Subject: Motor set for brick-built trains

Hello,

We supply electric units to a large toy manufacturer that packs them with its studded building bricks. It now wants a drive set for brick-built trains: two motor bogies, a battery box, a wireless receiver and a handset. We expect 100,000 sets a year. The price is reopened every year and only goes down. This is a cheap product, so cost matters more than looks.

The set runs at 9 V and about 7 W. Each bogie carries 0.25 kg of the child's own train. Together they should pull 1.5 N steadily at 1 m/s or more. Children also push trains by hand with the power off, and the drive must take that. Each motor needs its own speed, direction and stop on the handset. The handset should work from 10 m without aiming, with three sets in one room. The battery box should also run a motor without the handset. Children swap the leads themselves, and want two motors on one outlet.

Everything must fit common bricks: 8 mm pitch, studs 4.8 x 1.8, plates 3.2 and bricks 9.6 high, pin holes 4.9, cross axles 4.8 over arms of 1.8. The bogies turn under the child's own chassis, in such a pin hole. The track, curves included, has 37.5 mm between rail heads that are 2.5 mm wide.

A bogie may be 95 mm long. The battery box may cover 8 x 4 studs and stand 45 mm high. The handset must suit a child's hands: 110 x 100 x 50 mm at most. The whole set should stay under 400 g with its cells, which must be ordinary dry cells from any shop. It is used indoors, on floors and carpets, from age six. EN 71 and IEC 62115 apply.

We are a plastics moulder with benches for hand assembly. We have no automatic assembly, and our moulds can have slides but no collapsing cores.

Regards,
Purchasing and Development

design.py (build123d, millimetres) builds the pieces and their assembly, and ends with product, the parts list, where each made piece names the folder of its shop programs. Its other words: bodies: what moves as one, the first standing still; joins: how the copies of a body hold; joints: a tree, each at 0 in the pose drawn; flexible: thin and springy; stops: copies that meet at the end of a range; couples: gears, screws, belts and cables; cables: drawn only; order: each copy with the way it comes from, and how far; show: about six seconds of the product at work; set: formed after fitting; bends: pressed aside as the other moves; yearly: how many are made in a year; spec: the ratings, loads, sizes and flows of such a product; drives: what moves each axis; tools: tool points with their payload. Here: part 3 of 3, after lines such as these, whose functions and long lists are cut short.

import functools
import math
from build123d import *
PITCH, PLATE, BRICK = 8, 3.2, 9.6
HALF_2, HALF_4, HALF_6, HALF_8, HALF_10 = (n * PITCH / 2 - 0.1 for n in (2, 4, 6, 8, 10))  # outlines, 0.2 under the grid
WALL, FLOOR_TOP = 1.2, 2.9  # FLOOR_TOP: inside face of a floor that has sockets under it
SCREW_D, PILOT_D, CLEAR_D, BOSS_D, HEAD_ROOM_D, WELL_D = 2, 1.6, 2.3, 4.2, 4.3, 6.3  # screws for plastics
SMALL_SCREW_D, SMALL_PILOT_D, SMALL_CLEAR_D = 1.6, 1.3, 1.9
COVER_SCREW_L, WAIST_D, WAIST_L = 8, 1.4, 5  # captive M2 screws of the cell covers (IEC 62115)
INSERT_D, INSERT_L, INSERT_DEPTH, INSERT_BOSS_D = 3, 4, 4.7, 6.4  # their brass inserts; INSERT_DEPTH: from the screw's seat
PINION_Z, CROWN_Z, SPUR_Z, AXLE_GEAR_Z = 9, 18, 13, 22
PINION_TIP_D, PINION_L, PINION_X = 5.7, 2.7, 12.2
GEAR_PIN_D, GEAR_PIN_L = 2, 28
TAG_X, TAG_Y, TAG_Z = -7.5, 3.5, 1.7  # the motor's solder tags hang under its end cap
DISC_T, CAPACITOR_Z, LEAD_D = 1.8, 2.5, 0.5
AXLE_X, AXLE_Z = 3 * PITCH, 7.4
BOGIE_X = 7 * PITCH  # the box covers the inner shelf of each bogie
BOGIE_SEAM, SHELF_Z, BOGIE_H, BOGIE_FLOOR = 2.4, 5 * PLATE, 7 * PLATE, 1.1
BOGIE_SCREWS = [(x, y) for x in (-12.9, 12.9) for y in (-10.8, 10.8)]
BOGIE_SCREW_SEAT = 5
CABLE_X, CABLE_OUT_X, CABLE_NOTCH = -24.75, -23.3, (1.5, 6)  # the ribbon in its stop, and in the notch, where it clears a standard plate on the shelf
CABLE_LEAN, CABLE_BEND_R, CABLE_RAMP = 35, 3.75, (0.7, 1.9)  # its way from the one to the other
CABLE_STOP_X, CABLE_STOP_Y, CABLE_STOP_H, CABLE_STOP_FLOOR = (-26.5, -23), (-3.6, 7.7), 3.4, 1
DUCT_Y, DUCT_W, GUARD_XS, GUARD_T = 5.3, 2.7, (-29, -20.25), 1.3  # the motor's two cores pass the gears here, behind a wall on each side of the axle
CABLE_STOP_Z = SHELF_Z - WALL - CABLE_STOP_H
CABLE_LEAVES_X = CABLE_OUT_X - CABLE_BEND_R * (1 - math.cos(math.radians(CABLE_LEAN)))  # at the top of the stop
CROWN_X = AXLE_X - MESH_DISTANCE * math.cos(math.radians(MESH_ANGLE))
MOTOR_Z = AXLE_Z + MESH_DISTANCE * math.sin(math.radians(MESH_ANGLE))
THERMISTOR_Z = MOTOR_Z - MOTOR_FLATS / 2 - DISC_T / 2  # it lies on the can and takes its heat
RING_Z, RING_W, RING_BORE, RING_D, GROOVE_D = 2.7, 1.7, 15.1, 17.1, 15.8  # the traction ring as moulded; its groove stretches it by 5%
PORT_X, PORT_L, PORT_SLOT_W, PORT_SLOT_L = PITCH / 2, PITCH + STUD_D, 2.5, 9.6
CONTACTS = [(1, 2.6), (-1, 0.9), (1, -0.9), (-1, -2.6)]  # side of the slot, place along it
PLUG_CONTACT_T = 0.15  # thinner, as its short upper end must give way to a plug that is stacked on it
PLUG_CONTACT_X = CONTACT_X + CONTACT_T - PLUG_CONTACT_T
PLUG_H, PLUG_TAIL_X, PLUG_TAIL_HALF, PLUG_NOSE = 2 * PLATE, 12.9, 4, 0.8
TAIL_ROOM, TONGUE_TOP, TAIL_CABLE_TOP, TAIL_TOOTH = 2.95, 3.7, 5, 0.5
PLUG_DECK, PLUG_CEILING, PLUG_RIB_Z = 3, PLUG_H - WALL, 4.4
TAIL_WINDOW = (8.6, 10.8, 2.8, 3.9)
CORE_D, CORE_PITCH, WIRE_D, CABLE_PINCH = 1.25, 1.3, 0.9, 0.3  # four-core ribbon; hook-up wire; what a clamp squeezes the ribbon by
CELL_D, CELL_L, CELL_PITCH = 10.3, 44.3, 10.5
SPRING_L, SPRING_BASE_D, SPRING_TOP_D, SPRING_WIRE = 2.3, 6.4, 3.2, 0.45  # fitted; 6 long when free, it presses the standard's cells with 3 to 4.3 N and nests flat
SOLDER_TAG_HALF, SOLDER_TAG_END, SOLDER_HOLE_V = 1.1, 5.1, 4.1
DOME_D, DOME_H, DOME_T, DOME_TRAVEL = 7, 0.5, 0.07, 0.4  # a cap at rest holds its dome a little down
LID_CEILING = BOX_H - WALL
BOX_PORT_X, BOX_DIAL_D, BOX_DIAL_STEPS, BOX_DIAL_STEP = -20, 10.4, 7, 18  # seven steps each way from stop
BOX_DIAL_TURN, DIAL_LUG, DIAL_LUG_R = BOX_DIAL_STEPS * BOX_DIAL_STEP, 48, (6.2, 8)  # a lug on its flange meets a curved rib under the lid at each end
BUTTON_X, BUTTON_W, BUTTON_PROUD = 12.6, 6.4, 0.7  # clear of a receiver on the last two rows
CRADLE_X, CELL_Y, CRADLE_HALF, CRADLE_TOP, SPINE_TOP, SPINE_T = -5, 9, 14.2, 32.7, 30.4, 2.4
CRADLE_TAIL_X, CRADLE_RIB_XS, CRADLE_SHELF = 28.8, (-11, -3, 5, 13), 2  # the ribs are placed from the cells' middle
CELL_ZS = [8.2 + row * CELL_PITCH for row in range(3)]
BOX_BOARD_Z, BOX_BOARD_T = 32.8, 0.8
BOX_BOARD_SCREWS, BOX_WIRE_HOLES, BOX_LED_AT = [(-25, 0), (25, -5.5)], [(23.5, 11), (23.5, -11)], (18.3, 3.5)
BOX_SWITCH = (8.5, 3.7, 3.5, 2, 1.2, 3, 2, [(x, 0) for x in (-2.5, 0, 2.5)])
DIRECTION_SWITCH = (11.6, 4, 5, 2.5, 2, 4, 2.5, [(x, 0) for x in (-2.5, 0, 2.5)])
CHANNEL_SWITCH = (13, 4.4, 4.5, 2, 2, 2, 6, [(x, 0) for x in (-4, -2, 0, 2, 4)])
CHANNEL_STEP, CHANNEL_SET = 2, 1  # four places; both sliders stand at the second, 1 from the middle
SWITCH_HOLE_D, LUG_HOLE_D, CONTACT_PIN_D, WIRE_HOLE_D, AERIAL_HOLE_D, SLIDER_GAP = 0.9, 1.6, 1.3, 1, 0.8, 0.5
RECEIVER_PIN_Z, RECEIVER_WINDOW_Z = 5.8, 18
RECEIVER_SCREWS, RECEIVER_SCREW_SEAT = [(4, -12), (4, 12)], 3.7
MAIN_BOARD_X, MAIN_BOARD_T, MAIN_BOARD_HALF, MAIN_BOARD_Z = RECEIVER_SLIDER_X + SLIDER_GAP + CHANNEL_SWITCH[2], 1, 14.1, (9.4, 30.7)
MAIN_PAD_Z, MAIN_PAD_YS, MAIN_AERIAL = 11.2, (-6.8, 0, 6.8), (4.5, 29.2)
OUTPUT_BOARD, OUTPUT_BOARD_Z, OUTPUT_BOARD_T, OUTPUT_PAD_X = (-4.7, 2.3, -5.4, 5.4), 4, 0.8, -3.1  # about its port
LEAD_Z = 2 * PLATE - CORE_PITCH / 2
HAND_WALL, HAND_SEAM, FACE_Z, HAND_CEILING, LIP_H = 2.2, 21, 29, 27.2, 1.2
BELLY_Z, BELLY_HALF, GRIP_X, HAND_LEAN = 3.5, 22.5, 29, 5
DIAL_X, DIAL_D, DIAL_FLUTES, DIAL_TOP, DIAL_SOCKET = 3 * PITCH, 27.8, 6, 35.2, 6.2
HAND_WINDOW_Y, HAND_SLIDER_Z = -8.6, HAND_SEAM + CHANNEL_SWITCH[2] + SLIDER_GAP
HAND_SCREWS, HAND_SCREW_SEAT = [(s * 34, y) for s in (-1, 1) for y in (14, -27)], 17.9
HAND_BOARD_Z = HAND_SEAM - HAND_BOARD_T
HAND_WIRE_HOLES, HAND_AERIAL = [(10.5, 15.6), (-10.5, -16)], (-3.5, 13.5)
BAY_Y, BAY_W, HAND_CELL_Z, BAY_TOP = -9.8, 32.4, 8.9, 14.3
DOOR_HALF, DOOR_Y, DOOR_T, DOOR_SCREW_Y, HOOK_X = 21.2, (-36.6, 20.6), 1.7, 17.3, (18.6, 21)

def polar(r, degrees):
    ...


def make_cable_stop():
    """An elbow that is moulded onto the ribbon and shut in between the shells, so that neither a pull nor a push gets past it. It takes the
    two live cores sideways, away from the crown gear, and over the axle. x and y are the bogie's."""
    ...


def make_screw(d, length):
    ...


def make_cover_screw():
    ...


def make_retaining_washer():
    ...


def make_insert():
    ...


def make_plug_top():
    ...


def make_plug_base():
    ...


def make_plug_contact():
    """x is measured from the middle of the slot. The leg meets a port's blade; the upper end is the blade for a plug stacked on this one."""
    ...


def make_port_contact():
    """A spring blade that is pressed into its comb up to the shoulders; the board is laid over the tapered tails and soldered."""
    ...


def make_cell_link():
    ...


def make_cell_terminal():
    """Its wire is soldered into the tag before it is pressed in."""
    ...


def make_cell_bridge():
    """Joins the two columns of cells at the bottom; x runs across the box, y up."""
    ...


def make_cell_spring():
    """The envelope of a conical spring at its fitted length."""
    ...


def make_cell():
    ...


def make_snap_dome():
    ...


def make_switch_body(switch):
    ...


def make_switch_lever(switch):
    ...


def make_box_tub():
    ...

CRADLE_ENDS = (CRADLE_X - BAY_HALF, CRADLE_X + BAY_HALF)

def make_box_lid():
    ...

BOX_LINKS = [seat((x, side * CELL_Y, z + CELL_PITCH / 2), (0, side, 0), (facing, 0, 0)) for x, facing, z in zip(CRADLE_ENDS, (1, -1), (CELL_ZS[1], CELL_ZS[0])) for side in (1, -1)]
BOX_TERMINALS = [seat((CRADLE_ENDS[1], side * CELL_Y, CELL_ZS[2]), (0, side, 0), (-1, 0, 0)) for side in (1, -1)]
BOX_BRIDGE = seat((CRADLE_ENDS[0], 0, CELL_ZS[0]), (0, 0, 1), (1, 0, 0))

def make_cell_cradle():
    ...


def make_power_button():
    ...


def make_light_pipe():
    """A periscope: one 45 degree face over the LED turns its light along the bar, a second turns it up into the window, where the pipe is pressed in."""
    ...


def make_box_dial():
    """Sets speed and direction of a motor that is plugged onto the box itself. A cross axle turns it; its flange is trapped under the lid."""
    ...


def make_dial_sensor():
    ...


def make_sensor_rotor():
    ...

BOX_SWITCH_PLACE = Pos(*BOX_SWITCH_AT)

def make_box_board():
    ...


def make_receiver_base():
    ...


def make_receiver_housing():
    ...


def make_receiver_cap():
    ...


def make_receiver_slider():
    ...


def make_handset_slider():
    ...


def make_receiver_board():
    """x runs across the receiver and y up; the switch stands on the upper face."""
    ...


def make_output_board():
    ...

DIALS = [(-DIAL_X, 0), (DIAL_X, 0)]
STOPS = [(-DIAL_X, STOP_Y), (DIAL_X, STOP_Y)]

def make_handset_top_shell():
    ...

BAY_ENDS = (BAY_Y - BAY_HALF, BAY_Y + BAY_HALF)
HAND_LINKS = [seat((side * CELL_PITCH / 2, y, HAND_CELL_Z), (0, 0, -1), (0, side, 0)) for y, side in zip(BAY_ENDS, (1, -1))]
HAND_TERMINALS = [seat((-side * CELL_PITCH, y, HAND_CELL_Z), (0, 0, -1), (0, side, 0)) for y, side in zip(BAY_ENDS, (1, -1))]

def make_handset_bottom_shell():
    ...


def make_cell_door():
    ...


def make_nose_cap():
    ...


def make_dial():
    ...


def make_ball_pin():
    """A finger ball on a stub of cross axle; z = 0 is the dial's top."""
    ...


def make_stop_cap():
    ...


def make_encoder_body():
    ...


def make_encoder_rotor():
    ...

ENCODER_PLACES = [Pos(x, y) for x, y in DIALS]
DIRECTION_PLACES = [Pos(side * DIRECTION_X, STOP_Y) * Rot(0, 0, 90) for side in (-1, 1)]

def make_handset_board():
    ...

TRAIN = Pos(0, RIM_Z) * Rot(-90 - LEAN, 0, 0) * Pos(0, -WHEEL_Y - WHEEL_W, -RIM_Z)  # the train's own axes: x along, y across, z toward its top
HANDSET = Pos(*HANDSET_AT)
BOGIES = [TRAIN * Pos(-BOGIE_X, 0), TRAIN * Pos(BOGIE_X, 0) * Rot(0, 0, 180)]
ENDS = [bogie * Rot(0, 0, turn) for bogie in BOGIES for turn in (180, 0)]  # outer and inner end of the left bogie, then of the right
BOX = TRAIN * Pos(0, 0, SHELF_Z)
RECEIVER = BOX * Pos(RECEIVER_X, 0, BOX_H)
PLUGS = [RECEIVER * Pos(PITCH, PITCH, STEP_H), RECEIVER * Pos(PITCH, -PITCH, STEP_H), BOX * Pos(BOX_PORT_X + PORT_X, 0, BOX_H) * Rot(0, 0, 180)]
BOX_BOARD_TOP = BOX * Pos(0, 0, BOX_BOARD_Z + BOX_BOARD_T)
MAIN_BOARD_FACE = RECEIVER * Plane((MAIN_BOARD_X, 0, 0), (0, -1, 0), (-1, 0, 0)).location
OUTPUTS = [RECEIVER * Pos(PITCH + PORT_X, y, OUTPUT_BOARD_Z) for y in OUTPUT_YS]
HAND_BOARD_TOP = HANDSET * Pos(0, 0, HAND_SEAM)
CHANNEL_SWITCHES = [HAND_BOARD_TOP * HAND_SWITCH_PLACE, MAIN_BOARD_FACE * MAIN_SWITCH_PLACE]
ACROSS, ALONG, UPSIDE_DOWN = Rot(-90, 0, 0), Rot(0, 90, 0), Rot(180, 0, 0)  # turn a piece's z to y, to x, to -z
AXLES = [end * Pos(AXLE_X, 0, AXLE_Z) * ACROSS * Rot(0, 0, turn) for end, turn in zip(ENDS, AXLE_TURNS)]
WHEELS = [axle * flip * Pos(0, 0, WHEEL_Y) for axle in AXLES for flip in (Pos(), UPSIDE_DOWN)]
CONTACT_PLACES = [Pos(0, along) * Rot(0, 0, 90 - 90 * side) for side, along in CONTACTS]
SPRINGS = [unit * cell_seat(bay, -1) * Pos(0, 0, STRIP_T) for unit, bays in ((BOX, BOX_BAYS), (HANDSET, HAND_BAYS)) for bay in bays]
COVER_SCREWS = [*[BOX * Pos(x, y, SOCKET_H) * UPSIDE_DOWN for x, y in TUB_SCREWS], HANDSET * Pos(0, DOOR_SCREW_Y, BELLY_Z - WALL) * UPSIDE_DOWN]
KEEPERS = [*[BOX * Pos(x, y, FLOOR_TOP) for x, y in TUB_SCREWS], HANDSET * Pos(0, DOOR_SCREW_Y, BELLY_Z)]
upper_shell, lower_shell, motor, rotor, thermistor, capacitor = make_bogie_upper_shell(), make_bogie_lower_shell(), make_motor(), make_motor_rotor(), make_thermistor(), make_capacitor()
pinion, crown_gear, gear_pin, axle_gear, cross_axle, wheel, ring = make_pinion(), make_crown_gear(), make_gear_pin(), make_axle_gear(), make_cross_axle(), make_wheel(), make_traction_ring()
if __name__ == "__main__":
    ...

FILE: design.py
    plug_top, plug_base, plug_contact, port_contact, cable_stop = make_plug_top(), make_plug_base(), make_plug_contact(), make_port_contact(), make_cable_stop()
    cell, link, terminal, dome, output_board = make_cell(), make_cell_link(), make_cell_terminal(), make_snap_dome(), make_output_board()
    dial, ball_pin, stop_cap, encoder_body, encoder_rotor = make_dial(), make_ball_pin(), make_stop_cap(), make_encoder_body(), make_encoder_rotor()
    direction_switch, direction_lever = make_switch_body(DIRECTION_SWITCH), make_switch_lever(DIRECTION_SWITCH)
    channel_switch, channel_lever = make_switch_body(CHANNEL_SWITCH), make_switch_lever(CHANNEL_SWITCH)
    case_screw, short_screw, board_screw = make_screw(SCREW_D, 8), make_screw(SCREW_D, 6), make_screw(SMALL_SCREW_D, 6)
    cell_spring, cover_screw, retaining_washer, insert = make_cell_spring(), make_cover_screw(), make_retaining_washer(), make_insert()
    assembly = Compound(children=[
        *[bogie * upper_shell for bogie in BOGIES],  # Bogie upper shell
        *[bogie * lower_shell for bogie in BOGIES],  # Bogie lower shell
        *[bogie * Pos(0, 0, MOTOR_Z) * motor for bogie in BOGIES],  # Motor
        *[bogie * Pos(0, 0, MOTOR_Z) * rotor for bogie in BOGIES],  # Motor rotor
        *[bogie * Pos(0, 0, THERMISTOR_Z) * thermistor for bogie in BOGIES],  # Thermistor
        *[bogie * Pos(0, 0, CAPACITOR_Z) * capacitor for bogie in BOGIES],  # Capacitor
        *[bogie * Pos(0, 0, CABLE_STOP_Z) * cable_stop for bogie in BOGIES],  # Cable stop
        *[end * Pos(PINION_X, 0, MOTOR_Z) * ALONG * Rot(0, 0, 90) * pinion for end in ENDS],  # Pinion
        *[end * Pos(CROWN_X, 0, MOTOR_Z) * ACROSS * crown_gear for end in ENDS],  # Crown gear
        *[end * Pos(CROWN_X, -GEAR_PIN_L / 2, MOTOR_Z) * ACROSS * gear_pin for end in ENDS],  # Gear pin
        *[axle * axle_gear for axle in AXLES],  # Axle gear
        *[axle * cross_axle for axle in AXLES],  # Cross axle
        *[place * wheel for place in WHEELS],  # Wheel
        *[place * Pos(0, 0, RING_Z) * ring for place in WHEELS],  # Traction ring
        *[bogie * Pos(x, y, BOGIE_SCREW_SEAT) * UPSIDE_DOWN * case_screw for bogie in BOGIES for x, y in BOGIE_SCREWS],  # Case screw
        *[plug * plug_top for plug in PLUGS],  # Plug top
        *[plug * plug_base for plug in PLUGS],  # Plug base
        *[plug * Pos(PORT_X, 0) * place * plug_contact for plug in PLUGS for place in CONTACT_PLACES],  # Plug contact
        BOX * make_box_tub(),  # Box tub-1
        BOX * make_box_lid(),  # Box lid-1
        BOX * make_cell_cradle(),  # Cell cradle-1
        BOX * Pos(0, 0, BOX_BOARD_Z) * make_box_board(),  # Box board-1
        *[BOX_BOARD_TOP * Pos(BOX_PORT_X, 0) * place * port_contact for place in CONTACT_PLACES],  # Port contact
        BOX_BOARD_TOP * Pos(BUTTON_X, 0) * dome,  # Snap dome-1
        BOX * Pos(BUTTON_X, 0) * make_power_button(),  # Power button-1
        BOX * make_light_pipe(),  # Light pipe-1
        BOX * make_box_dial(),  # Box dial-1
        BOX_BOARD_TOP * make_dial_sensor(),  # Dial sensor-1
        BOX_BOARD_TOP * make_sensor_rotor(),  # Sensor rotor-1
        BOX_BOARD_TOP * BOX_SWITCH_PLACE * make_switch_body(BOX_SWITCH),  # Box switch-1
        BOX_BOARD_TOP * BOX_SWITCH_PLACE * Pos(-BOX_SWITCH[6] / 2, 0) * make_switch_lever(BOX_SWITCH),  # Box switch lever-1
        *[BOX * Pos(x, y, BOX_BOARD_Z - CRADLE_SHELF) * UPSIDE_DOWN * board_screw for x, y in BOX_BOARD_SCREWS],  # Board screw
        *[place * cover_screw for place in COVER_SCREWS],  # Cover screw
        *[place * retaining_washer for place in KEEPERS],  # Retaining washer
        *[place * Pos(0, 0, -INSERT_DEPTH) * insert for place in COVER_SCREWS],  # Insert
        *[BOX * place * link for place in BOX_LINKS],  # Cell link
        *[BOX * place * terminal for place in BOX_TERMINALS],  # Cell terminal
        BOX * BOX_BRIDGE * make_cell_bridge(),  # Cell bridge-1
        *[place * cell_spring for place in SPRINGS],  # Cell spring
        *[place * Pos(0, 0, SPRING_L) * cell for place in SPRINGS],  # Cell
        RECEIVER * make_receiver_base(),  # Receiver base-1
        RECEIVER * make_receiver_housing(),  # Receiver housing-1
        RECEIVER * make_receiver_cap(),  # Receiver cap-1
        MAIN_BOARD_FACE * Pos(0, 0, -MAIN_BOARD_T) * make_receiver_board(),  # Receiver board-1
        MAIN_BOARD_FACE * Pos(0, RECEIVER_WINDOW_Z + CHANNEL_SET, CHANNEL_SWITCH[2] + SLIDER_GAP) * make_receiver_slider(),  # Receiver slider-1
        *[place * output_board for place in OUTPUTS],  # Output board
        *[board * Pos(0, 0, OUTPUT_BOARD_T) * place * port_contact for board in OUTPUTS for place in CONTACT_PLACES],  # Port contact
        *[RECEIVER * Pos(x, y, RECEIVER_SCREW_SEAT) * UPSIDE_DOWN * short_screw for x, y in RECEIVER_SCREWS],  # Short screw
        *[place * channel_switch for place in CHANNEL_SWITCHES],  # Channel switch
        *[place * Pos(CHANNEL_SET, 0) * channel_lever for place in CHANNEL_SWITCHES],  # Channel lever
        HANDSET * make_handset_bottom_shell(),  # Handset bottom shell-1
        HANDSET * make_handset_top_shell(),  # Handset top shell-1
        HANDSET * make_nose_cap(),  # Nose cap-1
        HANDSET * make_cell_door(),  # Cell door-1
        HANDSET * Pos(0, 0, HAND_BOARD_Z) * make_handset_board(),  # Handset board-1
        HANDSET * Pos(0, HAND_WINDOW_Y + CHANNEL_SET, HAND_SLIDER_Z) * make_handset_slider(),  # Handset slider-1
        *[HAND_BOARD_TOP * place * encoder_body for place in ENCODER_PLACES],  # Encoder
        *[HAND_BOARD_TOP * place * encoder_rotor for place in ENCODER_PLACES],  # Encoder rotor
        *[HANDSET * place * dial for place in ENCODER_PLACES],  # Dial
        *[HANDSET * place * Pos(0, 0, DIAL_TOP) * ball_pin for place in ENCODER_PLACES],  # Ball pin
        *[HAND_BOARD_TOP * Pos(x, y) * dome for x, y in STOPS],  # Snap dome
        *[HANDSET * Pos(x, y) * stop_cap for x, y in STOPS],  # Stop cap
        *[HAND_BOARD_TOP * place * direction_switch for place in DIRECTION_PLACES],  # Direction switch
        *[HAND_BOARD_TOP * place * Pos(-DIRECTION_SWITCH[6] / 2, 0) * direction_lever for place in DIRECTION_PLACES],  # Direction lever
        *[HANDSET * place * link for place in HAND_LINKS],  # Cell link
        *[HANDSET * place * terminal for place in HAND_TERMINALS],  # Cell terminal
        *[HANDSET * Pos(x, y, HAND_SCREW_SEAT) * UPSIDE_DOWN * case_screw for x, y in HAND_SCREWS],  # Case screw
    ])


# ======== The product
def at(place, x=0, y=0, z=0):
    return [round(v, 4) for v in (place * Pos(x, y, z)).position]


def way(place, x, y, z):
    return [round(v, 6) for v in (place * Pos(x, y, z)).position - place.position]


def copies(name, *numbers):
    return [f"{name}-{n}" for n in numbers]


def made(name, material, finish, **more):
    return {name: {"folder": name.lower().replace(" ", "_"), "material": material, "finish": finish, **more}}


def put(names, place=None, direction=None, travel=30):
    step = {"put": [names] if isinstance(names, str) else names}
    return {**step, "from": way(place, *direction), "travel": travel} if place else step


def joint(name, kind, place, where, axis, on="set", **more):
    return {"name": name, "type": kind, "on": on, "moves": name, "at": at(place, *where), "axis": way(place, *axis), **more}


def cable(place, d, finish, points):
    """points: (place, heading) in that unit's coordinates."""
    return {"d": d, "finish": finish, "through": [["handset" if place is HANDSET else "set", at(place, *point), way(place, *Vector(heading).normalized())] for point, heading in points]}


UP, DOWN, FORE, AFT = (0, 0, 1), (0, 0, -1), (1, 0, 0), (-1, 0, 0)
CORES = [(1.5 - n) * CORE_PITCH for n in range(4)]  # 9 V, C1, C2, 0 V


def ribbon(start, loop, end):
    """Four cores side by side. start and end give each core's points inside a unit; loop lists (x, y, z, twist) of the free ribbon's middle along the train."""
    cores, middles = [], [Vector(row[:3]) for row in loop]
    for n, across in enumerate(CORES):
        free = []
        for before, here, after, row in zip(middles, middles[1:], middles[2:], loop[1:]):
            heading = ((after - here).normalized() + (here - before).normalized()).normalized()
            flat = (Vector(0, 1, 0) - heading * heading.Y).normalized()
            cos, sin = polar(1, row[3])
            free.append((here + (flat * cos + heading.cross(flat) * sin) * across, heading))
        through = start(n)["through"] + cable(TRAIN, CORE_D, "", free)["through"] + end(n)["through"]
        cores.append({"d": CORE_D, "finish": "black rubber", "through": through})
    return cores

def from_motor(bogie, order):
    """The middle cores come from the thermistor and the motor's tag, up behind the guard wall and through the cable stop; the motor has no use for the outer two, which end inside the stop."""
    def core(n):
        y, z = CORES[order[n]], THERMISTOR_Z
        duct, level, wall = DUCT_Y + y, CABLE_STOP_Z + CABLE_STOP_FLOOR + CORE_D / 2, GUARD_XS[1] + GUARD_T + CORE_D / 2
        start = {1: [((TAG_X - 0.8, y, z), AFT)], 2: [((TAG_X + 1, -TAG_Y + 0.9, z), (-1, 0.3, 0))]}.get(order[n])
        inside = start + [((-11.4, y, z), AFT), ((-14.2 + y, duct - 2.3, z), (-0.5, 1, 0)), ((wall + 1.4, duct, z + 1.2), (-1, 0, 1)), ((wall, duct, CABLE_STOP_Z - 1.5), UP), ((wall, duct, CABLE_STOP_Z - 0.2), UP), ((wall - 1.4, duct, level - 0.3), (-1, 0, 0.6)),
                          ((CABLE_STOP_X[1], duct, level), AFT), ((CABLE_X, DUCT_Y - 2, level + 0.6 + y), (0, -1, 0))] if start else []
        (cos, sin), sunk, top = polar(1, CABLE_LEAN), 0 if start else 0.7, SHELF_Z - WALL
        notch = [((CABLE_LEAVES_X - sunk * sin, y, top - sunk * cos), (sin, 0, cos)), ((CABLE_OUT_X, y, top + CABLE_BEND_R * sin), UP), ((CABLE_OUT_X, y, SHELF_Z + PLATE), UP)]
        return cable(bogie, CORE_D, "", inside + notch)
    return core


def to_plug(plug, order):
    def core(n):
        (side, along), y, z = CONTACTS[order[n]], CORES[order[n]], PLUG_DECK + CORE_PITCH / 2
        face, tail = PORT_X + (PLUG_CONTACT_X + PLUG_CONTACT_T if side > 0 else -PLUG_CONTACT_X), TAIL_CABLE_TOP - CORE_PITCH / 2
        clamp = [((PLUG_TAIL_X + 1.5, y, tail), AFT), ((PLUG_TAIL_X - 0.6, y, tail), AFT), ((sum(TAIL_WINDOW[:2]) / 2, y, tail + TAIL_TOOTH), AFT)]
        return cable(plug, CORE_D, "", clamp + [((PORT_X + 1.6, along, z), AFT), ((face, along, z), AFT)])
    return core


MAIN_BACK = MAIN_BOARD_X + MAIN_BOARD_T


def from_receiver(n):
    x, y = MAIN_BACK + CORE_D / 2, CORES[n]
    return cable(RECEIVER, CORE_D, "", [((x, y, MAIN_PAD_Z), DOWN), ((x, y, LEAD_Z + 4.2), DOWN), ((x + 4.2, y, LEAD_Z), FORE), ((HALF_4 + 1, y, LEAD_Z), FORE)])


def output_ribbon(side):
    x, z, y0, y1 = MAIN_BACK + WIRE_D / 2, OUTPUT_BOARD_Z + OUTPUT_BOARD_T + WIRE_D / 2, MAIN_PAD_YS[1 + side], side * PITCH
    return [cable(RECEIVER, WIRE_D, "black rubber", [((x, y0 + c, MAIN_PAD_Z), DOWN), ((x, y0 + c, z + 5.3), DOWN), ((x + 5.3, y0 + c, z), FORE), ((4.5, y0 + c, z), FORE), ((PITCH + PORT_X + OUTPUT_PAD_X + 0.8, y1 + c, z), FORE)]) for c in CORES]


# The first and last row of each loop only give the ribbon its heading
LEFT_LOOP = [(-79.3, 0, 19.2, 0), (-81.5, 0.5, 24.5, 5), (-86.5, 2, 32, 10), (-88.5, 5, 41.5, 20), (-86, 9, 48.5, 25), (-79, 13, 51.5, 40), (-70, 16, 48.5, 60), (-60, 18, 41.5, 80), (-46, 18.4, 31.5, 90), (-33, 18.4, 36.5, 90),
             (-15, 18.4, 40, 90), (12, 18.4, 40, 90), (33, 18.4, 41, 70), (46, 16, 44.5, 45), (55.5, 13.5, 50.5, 25), (60.5, 10.5, 56.5, 10), (61.5, 8.3, 62.5, 0), (58.5, 8, 67.3, 0), (54.4, 8, 68.4, 0)]
RIGHT_LOOP = [(79.3, 0, 19.2, 0), (81, 0, 30, 0), (82.5, 2, 44, 10), (82, 5, 59, 15), (79.5, 6, 68, 15), (73, 7, 75.5, 15), (64.5, 8, 82.5, 10), (60, 8, 92, 5), (61, 8, 102.5, 0), (68, 7, 108, 0), (76, 5.5, 107.5, -10), (82, 3.5, 99, -40),
              (88, 1, 86.5, -60), (94, -2, 73.5, -65), (94.5, -5, 63, -30), (88.5, -7, 58, 30), (79, -7.5, 58.5, 55), (69, -8, 62, 45), (61, -8, 67.3, 15), (54.4, -8, 68.4, 0)]
LEAD_LOOP = [(48.9, 0, 60.1, 0), (54.5, 0.5, 57.5, 5), (57.3, 2, 50.5, 15), (54, 6, 42, 30), (47, 14, 37, 55), (33, 20.4, 33.5, 85), (0, 20.4, 30, 90), (-30, 20.4, 27, 90), (-50, 20.4, 27, 75), (-61, 17, 31, 45), (-67, 12, 38, 15),
             (-69, 8, 46, 5), (-66, 4, 53, 0), (-58, 1.5, 57.5, 0), (-47, 0, 59.5, 0), (-35, 0, 58.8, 0), (-30.4, 0, 58.8, 0)]
STRAIGHT, CROSSED = (0, 1, 2, 3), (3, 2, 1, 0)

BLACK, LIGHT_GREY, DARK_GREY, PLUG_GREY, ORANGE, SMOKE = (f"{colour} plastic" for colour in ("#2b2f36", "#b9babe", "#5f6670", "#747883", "#ee6c1e", "#25292a"))
MOTOR = "brushed DC motor 130, short can, double shaft with knurled ends, 9 V, 8000 rpm, stall 1.3 A and 12 mN m"
ENCODER = "rotary encoder 12 mm, hollow shaft, 24 detents, 5 V"
SENSOR = "rotary position sensor, potentiometer 10k, hollow shaft, 11 x 11 x 2.1, surface mount"
SWITCHES = {"Box": "slide switch SPDT, 8.5 x 3.7, 2 mm travel, lever 3, 30 V 0.5 A", "Direction": "upright slide switch 1P2T, steel frame, 30 V 0.2 A, long knob", "Channel": "slide switch SP4T, 13 x 4.4, 4 positions, 2 mm travel each"}
SIDES = ("left", "right")
END_NAMES = [f"{side} {end}" for side in SIDES for end in ("outer", "inner")]
FIRST_RATIO, SECOND_RATIO = CROWN_Z / PINION_Z, -AXLE_GEAR_Z / SPUR_Z
CHANNEL_RANGE = [-1.5 * CHANNEL_STEP - CHANNEL_SET, 1.5 * CHANNEL_STEP - CHANNEL_SET]


def bogie_steps(b):
    place, ends = BOGIES[b], (2 * b + 1, 2 * b + 2)
    steps = [{"group": f"motor {b + 1}", "steps": [put([f"Motor-{b + 1}", f"Motor rotor-{b + 1}"]), *[put(f"Pinion-{e}", ENDS[e - 1], FORE, 6) for e in ends],
                                                  put(f"Thermistor-{b + 1}", place, DOWN, 10), put(f"Capacitor-{b + 1}", place, DOWN, 10)]}]
    for e in ends:
        steps.append({"group": f"crown {e}", "steps": [put(f"Crown gear-{e}"), put(f"Gear pin-{e}", ENDS[e - 1], (0, 1, 0))]})
        steps += [{"group": f"wheel {w}", "steps": [put(f"Wheel-{w}"), {"put": [f"Traction ring-{w}"], "in_place": "opened"}]} for w in (2 * e - 1, 2 * e)]  # a closed ring, stretched over the tread
    steps.append({"group": f"gearing {b + 1}", "steps": [put(f"@motor {b + 1}"), *[put(f"{part}{e}", ENDS[e - 1], (0, 1, 0), 35) for e in ends for part in ("@crown ", "Axle gear-")]]})  # meshed in a nest
    # The cable stop comes with its ribbon, which is threaded through the shelf and soldered to the motor before its plug is fitted
    inside = [put(f"Bogie upper shell-{b + 1}"), put(f"Cable stop-{b + 1}", place, DOWN, 15), put(f"@gearing {b + 1}", place, DOWN),
              put(f"Bogie lower shell-{b + 1}", place, DOWN), put(copies("Case screw", *range(4 * b + 1, 4 * b + 5)), place, DOWN, 15), put(copies("Cross axle", *ends), place, (0, 1, 0), 50),
              *[put(f"@wheel {w}", WHEELS[w - 1], UP, 12) for e in ends for w in (2 * e - 1, 2 * e)]]
    return steps + [{"group": f"bogie {b + 1}", "steps": inside}]


def plug_steps(p):
    """Each contact drops through the outer part of its hole, and is pushed in so that its toe hooks under the tongue."""
    contacts = [{"put": [f"Plug contact-{4 * p - 3 + n}"], "path": [way(PLUGS[p - 1], side * 0.65, 0, 0), way(PLUGS[p - 1], 0, 0, 10)]} for n, (side, _) in enumerate(CONTACTS)]
    return {"group": f"plug {p}", "steps": [put(f"Plug base-{p}"), *contacts, put(f"Plug top-{p}", PLUGS[p - 1], UP, 12)]}


SPRING_SEATS = ["Cell bridge-1", "Cell link-3", "Cell link-1", "Cell link-4", "Cell link-2", "Cell terminal-2", "Cell terminal-3", "Cell link-6", "Cell link-5"]  # the contact at each cell's minus end


def sprung(*cells):
    return [f"@minus {n}" for n in cells]


SPRING_STEPS = [{"group": f"minus {n}", "steps": [put(contact), put(f"Cell spring-{n}", SPRINGS[n - 1], UP, 4)]} for n, contact in enumerate(SPRING_SEATS, 1)]
BOX_STEPS = [
    {"group": "box board", "steps": [put("Box board-1"), put(["Box switch-1", "Box switch lever-1"], BOX, UP, 8), put(["Dial sensor-1", "Sensor rotor-1"], BOX, UP, 5), put("Box dial-1", BOX, UP, 5), put("Snap dome-1", BOX, UP, 5)]},
    {"group": "cradle", "steps": [put("Cell cradle-1"), put(copies("Insert", 1, 2), BOX, DOWN, 10), put(sprung(1), BOX, DOWN, 12), *[put(name, BOX, (0, 1, 0), 12) for name in (*sprung(2, 3), "Cell terminal-1")],
                                  *[put(name, BOX, (0, -1, 0), 12) for name in sprung(4, 5, 6)]]},
    {"group": "box", "steps": [put("Box lid-1"), put(copies("Port contact", 1, 2, 3, 4), BOX, DOWN, 10), put("Light pipe-1", BOX, DOWN, 8), put("Power button-1", BOX, DOWN, 8), put("@box board", BOX, DOWN, 12), put("@cradle", BOX, DOWN, 12),
                               put(copies("Board screw", 1, 2), BOX, DOWN, 36), put(copies("Cell", 1, 3), BOX, (0, 1, 0), 15), put("Cell-2", BOX, (0, 1, 0), 15), put(copies("Cell", 4, 6), BOX, (0, -1, 0), 15), put("Cell-5", BOX, (0, -1, 0), 15),
                               put(copies("Retaining washer", 1, 2), BOX, DOWN, 8), put("Box tub-1", BOX, DOWN, 40), put(copies("Cover screw", 1, 2), BOX, DOWN, 12)]}]
# The three boards are wired on the bench. The output boards hang on their ribbons until the main board is in; they are then laid over the blades' tails and soldered from the open side
RECEIVER_STEPS = [
    {"group": "receiver board", "steps": [put("Receiver board-1"), put(["Channel switch-2", "Channel lever-2"], RECEIVER, AFT, 8), put("Receiver slider-1", RECEIVER, AFT, 8), put("Receiver cap-1", RECEIVER, AFT, 20)]},
    {"group": "receiver", "steps": [put("Receiver housing-1"), put(copies("Port contact", *range(5, 13)), RECEIVER, DOWN, 10), put("@receiver board", RECEIVER, DOWN, 36), put(copies("Output board", 1, 2), RECEIVER, DOWN, 4),
                                    put("Receiver base-1", RECEIVER, DOWN, 15), put(copies("Short screw", 1, 2), RECEIVER, DOWN, 12)]}]
HANDSET_STEPS = [
    {"group": "handset board", "steps": [put("Handset board-1"), *[put([f"{part}-{n}", f"{moving}-{n}"], HANDSET, UP, 8) for part, moving, n in (("Encoder", "Encoder rotor", 1), ("Encoder", "Encoder rotor", 2), ("Direction switch", "Direction lever", 1), ("Direction switch", "Direction lever", 2), ("Channel switch", "Channel lever", 1))],
                                         put(copies("Snap dome", 2, 3), HANDSET, UP, 5), put(copies("Dial", 1, 2), HANDSET, UP, 10), put("Handset slider-1", HANDSET, UP, 8)]},
    {"group": "handset top", "steps": [put("Handset top shell-1"), put(copies("Stop cap", 1, 2), HANDSET, DOWN, 12), put("Nose cap-1", HANDSET, DOWN, 12), put("@handset board", HANDSET, DOWN, 20)]},
    {"group": "handset bottom", "steps": [put("Handset bottom shell-1"), put("Insert-3", HANDSET, DOWN, 10), *[put(name, HANDSET, DOWN, 12) for name in (*sprung(7, 8, 9), "Cell terminal-4")]]},
    {"group": "handset", "steps": [put("@handset top"), put("@handset bottom", HANDSET, DOWN, 10), put(copies("Case screw", 9, 10, 11, 12), HANDSET, DOWN), put(copies("Cell", 7, 9), HANDSET, DOWN, 15), put("Cell-8", HANDSET, DOWN, 15),
                                   put("Retaining washer-3", HANDSET, DOWN, 8), {"put": ["Cell door-1"], "turn": {"at": at(HANDSET, 0, DOOR_Y[0], BELLY_Z), "axis": [1, 0, 0], "angle": -10}, "path": [[0, 0.9, -0.15], [0, 0, -10]]},  # hooked in, then swung shut
                                   put("Cover screw-3", HANDSET, DOWN, 10), put(copies("Ball pin", 1, 2), HANDSET, UP, 10)]}]

product = {
    "name": "Building-brick train drive set",
    "yearly": 100000,
    "pieces": {
        **made("Bogie upper shell", "ABS", BLACK), **made("Bogie lower shell", "ABS", BLACK), **made("Wheel", "ABS", "#1b1d21 plastic"), **made("Traction ring", "rubber NR", "black rubber"),
        **made("Pinion", "acetal (POM)", "white plastic"), **made("Crown gear", "PA6", "#e9e4d2 plastic"), **made("Axle gear", "acetal (POM)", "#3a3d42 plastic"), **made("Cross axle", "acetal (POM)", "#4a4d52 plastic"),
        **made("Plug top", "ABS", PLUG_GREY), **made("Plug base", "ABS", PLUG_GREY),
        **made("Plug contact", "phosphor bronze", "nickel", flexible=True), **made("Port contact", "phosphor bronze", "nickel", flexible=True), **made("Cable stop", "PVC", "black plastic"),
        **made("Box tub", "ABS", LIGHT_GREY), **made("Box lid", "ABS", LIGHT_GREY), **made("Cell cradle", "ABS", LIGHT_GREY), **made("Power button", "ABS", LIGHT_GREY), **made("Box dial", "ABS", LIGHT_GREY), **made("Light pipe", "PC", "clear"),
        **made("Cell link", "steel DC01", "nickel"), **made("Cell terminal", "steel DC01", "nickel"), **made("Cell bridge", "steel DC01", "nickel"),
        **made("Receiver base", "ABS", "#858c98 plastic"), **made("Receiver housing", "ABS", LIGHT_GREY), **made("Receiver cap", "ABS", SMOKE), **made("Receiver slider", "ABS", ORANGE),
        **made("Handset top shell", "ABS", LIGHT_GREY), **made("Handset bottom shell", "ABS", DARK_GREY), **made("Cell door", "ABS", DARK_GREY), **made("Nose cap", "ABS", SMOKE),
        **made("Dial", "ABS", ORANGE), **made("Ball pin", "ABS", "#a5a5a8 plastic"), **made("Stop cap", "ABS", ORANGE), **made("Handset slider", "ABS", ORANGE),
        **made("Box board", "FR4", "green plastic"), **made("Receiver board", "FR4", "green plastic"), **made("Output board", "FR4", "green plastic"), **made("Handset board", "FR4", "green plastic"),
        "Motor": {"bought": MOTOR, "material": "steel", "finish": "zinc steel", "grams": 13},
        "Motor rotor": {"bought": MOTOR, "material": "steel", "finish": "steel", "grams": 5},
        "Thermistor": {"bought": "PTC thermistor, radial disc, 16 V, holds 0.5 A at 20 C", "material": "epoxy", "finish": "yellow plastic", "grams": 0.2},
        "Capacitor": {"bought": "ceramic disc capacitor 100 nF 50 V", "material": "ceramic", "finish": "#c2622d plastic", "grams": 0.2},
        "Gear pin": {"bought": "ISO2338 2x28"},
        "Case screw": {"bought": "TAPPING 2x8"}, "Short screw": {"bought": "TAPPING 2x6"}, "Board screw": {"bought": "TAPPING 1.6x6"},
        "Cover screw": {"bought": "captive pan head screw M2x8, waisted shank, cross recess", "material": "steel", "finish": "zinc steel", "grams": 0.25,
                        "threads": [{"male": True, "d": SCREW_D, "pitch": 0.4, "from": [0, 0, -WAIST_L], "to": [0, 0, -COVER_SCREW_L]}]},
        "Retaining washer": {"bought": "retaining washer for captive screws M2, 1.55 x 4 x 0.5, nylon", "material": "PA6", "finish": "white plastic", "grams": 0.005, "flexible": True},
        "Insert": {"bought": "INSERT M2x4"},
        "Cell": {"bought": "CELL AAA", "grams": 11.5},
        "Cell spring": {"bought": "conical battery contact spring AAA, wire 0.45, free length 6, 1.1 N/mm, nickel plated", "material": "spring steel", "finish": "nickel", "grams": 0.08, "flexible": True},
        "Dial sensor": {"bought": SENSOR, "material": "PA6-GF30", "finish": "black plastic", "grams": 0.3},
        "Sensor rotor": {"bought": SENSOR, "material": "pom", "finish": "white plastic", "grams": 0.06},
        "Snap dome": {"bought": "snap dome switch contact 7 mm, 2.5 N, self-adhesive", "material": "stainless spring steel 301", "finish": "steel", "grams": 0.03, "flexible": True},
        "Encoder": {"bought": ENCODER, "material": "zinc steel", "finish": "zinc steel", "grams": 1.3},
        "Encoder rotor": {"bought": ENCODER, "material": "pom", "finish": "red plastic", "grams": 0.2},
        **{f"{kind} switch": {"bought": name, "material": "zinc steel", "finish": "zinc steel", "grams": 0.5} for kind, name in SWITCHES.items()},
        **{lever: {"bought": SWITCHES[lever.split()[0]], "material": "pom", "finish": "black plastic", "grams": 0.05} for lever in ("Box switch lever", "Direction lever", "Channel lever")},
    },
    "bodies": {
        "set": [],
        "handset": ["Handset bottom shell-1", "Handset top shell-1", "Nose cap-1", "Cell door-1", "Handset board-1", "Channel switch-1", "Cover screw-3", "Retaining washer-3", "Insert-3", *copies("Encoder", 1, 2), *copies("Direction switch", 1, 2), *copies("Snap dome", 2, 3),
                    *copies("Cell", 7, 8, 9), *copies("Cell spring", 7, 8, 9), *copies("Cell link", 5, 6), *copies("Cell terminal", 3, 4), *copies("Case screw", 9, 10, 11, 12)],
        **{f"{name} axle": [f"Axle gear-{e}", f"Cross axle-{e}", *copies("Wheel", 2 * e - 1, 2 * e), *copies("Traction ring", 2 * e - 1, 2 * e)] for e, name in enumerate(END_NAMES, 1)},
        **{f"{name} crown": [f"Crown gear-{e}"] for e, name in enumerate(END_NAMES, 1)},
        **{f"{side} rotor": [f"Motor rotor-{n}", *copies("Pinion", 2 * n - 1, 2 * n)] for n, side in enumerate(SIDES, 1)},
        **{f"{side} dial": [f"Dial-{n}", f"Ball pin-{n}", f"Encoder rotor-{n}"] for n, side in enumerate(SIDES, 1)},
        **{f"{side} stop": [f"Stop cap-{n}"] for n, side in enumerate(SIDES, 1)},
        **{f"{side} direction": [f"Direction lever-{n}"] for n, side in enumerate(SIDES, 1)},
        "handset channel": ["Handset slider-1", "Channel lever-1"], "receiver channel": ["Receiver slider-1", "Channel lever-2"],
        "power": ["Power button-1"], "box direction": ["Box switch lever-1"], "box dial": ["Box dial-1", "Sensor rotor-1"],
    },
    "joins": [
        *[[f"Pinion-{e}", f"Motor rotor-{(e + 1) // 2}", "press"] for e in range(1, 5)],  # onto the shaft's knurl
        # Crosses, studs and port rings are friction fits that a hand undoes; like any brick they need a mould that holds 0.015
        *[[f"Cross axle-{e}", f"Axle gear-{e}", "press"] for e in range(1, 5)],
        *[[f"Wheel-{w}", f"Cross axle-{(w + 1) // 2}", "press"] for w in range(1, 9)],
        *[[f"Traction ring-{w}", f"Wheel-{w}", "press"] for w in range(1, 9)],  # stretched into its groove
        *[[f"{part}-{n}", f"Motor-{n}", "solder"] for part in ("Thermistor", "Capacitor") for n in (1, 2)],
        *[[f"Plug base-{p}", f"Plug top-{p}", "snap"] for p in (1, 2, 3)],
        *[["Box tub-1", f"Bogie upper shell-{n}", "press"] for n in (1, 2)],
        ["Receiver base-1", "Box lid-1", "press"], ["Plug top-1", "Receiver housing-1", "press"], ["Plug top-2", "Receiver housing-1", "press"], ["Plug top-3", "Box lid-1", "press"],
        # The cell contacts slide in their slots, and only their barbs bite
        *[[name, "Cell cradle-1", "press"] for name in (*copies("Cell link", 1, 2, 3, 4), *copies("Cell terminal", 1, 2), "Cell bridge-1")],
        *[[name, "Handset bottom shell-1", "press"] for name in (*copies("Cell link", 5, 6), *copies("Cell terminal", 3, 4))],
        *[[f"Cell spring-{n}", contact, "solder"] for n, contact in enumerate(SPRING_SEATS, 1)],
        *[[f"Insert-{n}", boss, "press"] for n, boss in enumerate(("Cell cradle-1", "Cell cradle-1", "Handset bottom shell-1"), 1)],  # set hot
        *[[f"Port contact-{n}", "Box lid-1" if n < 5 else "Receiver housing-1", "press"] for n in range(1, 13)],
        ["Light pipe-1", "Box lid-1", "press"],
        *[[name, "Box board-1", "solder"] for name in (*copies("Port contact", 1, 2, 3, 4), "Box switch-1", "Dial sensor-1")],
        *[[f"Port contact-{n}", f"Output board-{(n - 1) // 4}", "solder"] for n in range(5, 13)],
        ["Channel switch-2", "Receiver board-1", "solder"],
        *[[name, "Handset board-1", "solder"] for name in (*copies("Encoder", 1, 2), *copies("Direction switch", 1, 2), "Channel switch-1")],
        ["Snap dome-1", "Box board-1", "glue"], ["Snap dome-2", "Handset board-1", "glue"], ["Snap dome-3", "Handset board-1", "glue"],  # under an adhesive film
        # Sliders and dials are pushed on by hand; it is the case that keeps them there
        ["Handset slider-1", "Channel lever-1", "press"], ["Receiver slider-1", "Channel lever-2", "press"], ["Sensor rotor-1", "Box dial-1", "press"],
        *[[f"{part}-{n}", f"Dial-{n}", "press"] for part in ("Ball pin", "Encoder rotor") for n in (1, 2)],
    ],
    "joints": [
        *[{**joint(f"{name} axle", "hinge", end, (AXLE_X, 0, AXLE_Z), UP), "axis": way(TRAIN, 0, 1, 0)} for name, end in zip(END_NAMES, ENDS)],
        *[{**joint(f"{name} crown", "hinge", end, (CROWN_X, 0, MOTOR_Z), UP), "axis": way(TRAIN, 0, 1, 0)} for name, end in zip(END_NAMES, ENDS)],
        *[joint(f"{side} rotor", "hinge", TRAIN, (x, 0, MOTOR_Z), FORE) for side, x in zip(SIDES, (-BOGIE_X, BOGIE_X))],
        joint("handset", "slide", HANDSET, (0, 0, 0), UP, range=[0, 60], loose=True),
        *[joint(f"{side} dial", "hinge", HANDSET, (x, y, FACE_Z), DOWN, "handset", holds_by=[f"Encoder rotor-{n}", f"Encoder-{n}"]) for n, side, (x, y) in zip((1, 2), SIDES, DIALS)],
        *[joint(f"{side} stop", "slide", HANDSET, (x, y, FACE_Z), DOWN, "handset", range=[0, DOME_TRAVEL]) for side, (x, y) in zip(SIDES, STOPS)],
        *[joint(f"{side} direction", "slide", HAND_BOARD_TOP * place, (0, 0, DIRECTION_SWITCH[2]), FORE, "handset", range=[0, DIRECTION_SWITCH[6]], holds_by=[f"Direction lever-{n}", f"Direction switch-{n}"]) for n, side, place in zip((1, 2), SIDES, DIRECTION_PLACES)],
        *[joint(f"{unit} channel", "slide", place, (0, 0, CHANNEL_SWITCH[2]), FORE, on, range=CHANNEL_RANGE, holds_by=[f"Channel lever-{n}", f"Channel switch-{n}"]) for n, unit, on, place in zip((1, 2), ("handset", "receiver"), ("handset", "set"), CHANNEL_SWITCHES)],
        joint("power", "slide", BOX, (BUTTON_X, 0, LID_CEILING), DOWN, range=[0, DOME_TRAVEL]),
        joint("box direction", "slide", BOX_BOARD_TOP * BOX_SWITCH_PLACE, (0, 0, BOX_SWITCH[2]), FORE, range=[0, BOX_SWITCH[6]], holds_by=["Box switch lever-1", "Box switch-1"]),
        joint("box dial", "hinge", BOX, (0, 0, LID_CEILING), DOWN, range=[-BOX_DIAL_TURN, BOX_DIAL_TURN], holds_by=["Sensor rotor-1", "Dial sensor-1"]),
    ],
    "stops": [  # a pressed cap meets the board through its flattened dome
        *[{"joint": f"{side} stop", "at": end, "between": [f"Stop cap-{n}", other]} for n, side in enumerate(SIDES, 1) for end, other in ((0, "Handset top shell-1"), (DOME_TRAVEL, "Handset board-1"))],
        {"joint": "power", "at": 0, "between": ["Power button-1", "Box lid-1"]}, {"joint": "power", "at": DOME_TRAVEL, "between": ["Power button-1", "Box board-1"]},
        *[{"joint": f"{side} direction", "at": end, "between": [f"Direction lever-{n}", f"Direction switch-{n}"]} for n, side in enumerate(SIDES, 1) for end in (0, DIRECTION_SWITCH[6])],
        *[{"joint": f"{unit} channel", "at": end, "between": [f"Channel lever-{n}", f"Channel switch-{n}"]} for n, unit in enumerate(("handset", "receiver"), 1) for end in CHANNEL_RANGE],
        *[{"joint": "box direction", "at": end, "between": ["Box switch lever-1", "Box switch-1"]} for end in (0, BOX_SWITCH[6])],
        *[{"joint": "box dial", "at": end, "between": ["Box dial-1", "Box lid-1"]} for end in (-BOX_DIAL_TURN, BOX_DIAL_TURN)],
    ],
    "bends": [["Snap dome-1", "Power button-1"], ["Snap dome-2", "Stop cap-1"], ["Snap dome-3", "Stop cap-2"]],
    "couples": [couple for side, outer, inner in (("left", 1, 2), ("right", 3, 4)) for couple in (
        {"follows": f"{side} outer crown", "drive": f"{side} outer axle", "ratio": SECOND_RATIO, "between": [f"Crown gear-{outer}", f"Axle gear-{outer}"]},
        {"follows": f"{side} rotor", "drive": f"{side} outer crown", "ratio": FIRST_RATIO, "between": [f"Pinion-{outer}", f"Crown gear-{outer}"]},
        {"follows": f"{side} inner crown", "drive": f"{side} rotor", "ratio": 1 / FIRST_RATIO, "between": [f"Crown gear-{inner}", f"Pinion-{inner}"]},
        {"follows": f"{side} inner axle", "drive": f"{side} inner crown", "ratio": 1 / SECOND_RATIO, "between": [f"Axle gear-{inner}", f"Crown gear-{inner}"]})],
    # One motor drives both axles of a bogie: 12 mN m stalled x 3.38 x 0.84 is 0.034 N m; 8000 rpm / 3.38 is 2360 rpm
    "drives": [{"joint": f"{side} outer axle", "by": [f"Motor-{n}", f"Motor rotor-{n}"], "rated": 0.0085, "peak": 0.034, "speed": 14100, "brake": False} for n, side in enumerate(SIDES, 1)],
    "tools": [{"on": f"Bogie upper shell-{n}", "at": at(place, 0, 0, BOGIE_H), "payload_kg": 0.25} for n, place in enumerate(BOGIES, 1)],
    # Rails. 9 V, 0.8 A running and at most 1.8 A stalled: six cells, springs, links and bridge, red and black wire to the box board, its fuse (holds 1.1 A;
    # a diode trips it if the cells are reversed) and power transistor (the power button cuts it, and so both drives), box port, receiver
    # lead (outer cores), receiver board. 3.3 V, 20 mA: a regulator on each main board. 4.5 V, 25 mA, a circuit of its own: three cells, red
    # and black wire to the handset board, its fuse (holds 0.2 A) and a transistor that blocks reversed cells.
    # Left motor: bridge B on the receiver board (each bears 1.8 A, at most 0.5 ohm), short ribbon, output board 2, plug 1, middle cores, thermistor.
    # Right motor: bridge A, short ribbon, output board 1, plug 2, middle cores, thermistor. Encoders and switches are soldered and the stop domes glued
    # to their boards; a stop button makes its bridge short the motor, as does a lost radio link. Each radio has a wire aerial.
    # A stalled motor draws 0.9 A from these cells. Its thermistor lies on the can, and so trips at 1 A when cold, 0.65 A at 60 C and 0.5 A at 75 C.
    # A motor plugged onto the box itself: the box board's bridge (1.8 A), the port's middle contacts; dial and direction switch are only its controller's inputs.
    "cables": [
        *ribbon(from_motor(BOGIES[0], STRAIGHT), LEFT_LOOP, to_plug(PLUGS[0], STRAIGHT)),
        *ribbon(from_motor(BOGIES[1], CROSSED), RIGHT_LOOP, to_plug(PLUGS[1], STRAIGHT)),
        *ribbon(from_receiver, LEAD_LOOP, to_plug(PLUGS[2], CROSSED)),
        *output_ribbon(-1), *output_ribbon(1),
        *[cable(BOX, WIRE_D, colour, [((CRADLE_ENDS[1], math.copysign(CELL_Y + SOLDER_HOLE_V, y), CELL_ZS[2]), FORE), ((CRADLE_ENDS[1] + 1.6, math.copysign(CELL_Y + SOLDER_HOLE_V, y), CELL_ZS[2]), FORE), ((x, y, BOX_BOARD_Z), UP)]) for (x, y), colour in zip(BOX_WIRE_HOLES, ("red plastic", "black plastic"))],
        cable(HANDSET, WIRE_D, "red plastic", [((CELL_PITCH, BAY_ENDS[1], HAND_CELL_Z - SOLDER_HOLE_V), (0, 1, 0.2)), ((CELL_PITCH, BAY_ENDS[1] + 2.2, BELLY_Z + 3.2), UP), ((*HAND_WIRE_HOLES[0], HAND_BOARD_Z), UP)]),
        cable(HANDSET, WIRE_D, "black plastic", [((-CELL_PITCH, BAY_ENDS[0], HAND_CELL_Z - SOLDER_HOLE_V), (0, -1, 0.2)), ((-CELL_PITCH, BAY_ENDS[0] - 2.2, BELLY_Z + 3.2), UP), ((-CELL_PITCH, BAY_ENDS[0] - 2.2, BAY_TOP - 0.5), UP),
                                                 ((-CELL_PITCH, BAY_ENDS[0] + 0.8, BAY_TOP + 2.3), (0, 1, 0)), ((-CELL_PITCH, HAND_WIRE_HOLES[1][1] - 3.2, BAY_TOP + 2.3), (0, 1, 0)), ((*HAND_WIRE_HOLES[1], HAND_BOARD_Z), UP)]),
        cable(HANDSET, 0.7, "white plastic", [((*HAND_AERIAL, HAND_SEAM), UP), ((-4.5, 18, 26), (0, 1, 0)), ((0, 24, 26), FORE), ((4.5, 18, 26), (0, -1, 0)), ((4.5, 14, 26), (0, -1, 0))]),
        cable(RECEIVER, 0.7, "white plastic", [((MAIN_BACK, -MAIN_AERIAL[0], MAIN_AERIAL[1]), FORE), ((-4, -4, 32), UP), ((-4, 0, 35.8), (0, 1, 0)), ((-4, 4, 32), DOWN), ((-3, 4, 20), DOWN)]),
    ],
    "order": [
        *bogie_steps(0), *bogie_steps(1), *SPRING_STEPS, *BOX_STEPS, *RECEIVER_STEPS, *[plug_steps(p) for p in (1, 2, 3)], *HANDSET_STEPS,
        put("@box"), put("@bogie 1", TRAIN, DOWN, 15), put("@bogie 2", TRAIN, DOWN, 15), put("@receiver", TRAIN, UP, 15),
        *[put(f"@plug {p}", TRAIN, UP, 30) for p in (1, 2, 3)], put("@handset", HANDSET, UP, 45),
    ],
    "show": [
        {"move": {"power": DOME_TRAVEL, "handset channel": CHANNEL_STEP, "receiver channel": CHANNEL_STEP}, "seconds": 0.5},
        {"move": {"power": 0, "right direction": DIRECTION_SWITCH[6]}, "seconds": 0.4},
        {"move": {"left dial": 105, "right dial": 105, "left outer axle": 400, "right outer axle": 400}, "seconds": 1.3},
        {"move": {"left outer axle": 1300, "right outer axle": 1300}, "seconds": 1.5, "steady": True},
        {"move": {"left stop": DOME_TRAVEL, "right stop": DOME_TRAVEL, "left outer axle": 1400, "right outer axle": 1400}, "seconds": 0.4},
        {"move": {"left stop": 0, "right stop": 0}, "seconds": 0.3},
        {"move": {"left dial": -105, "right dial": -105, "left outer axle": 700, "right outer axle": 700}, "seconds": 1.8},
    ],
    "spec": {"grams": 355, "volts": 9, "watts": 7},
}
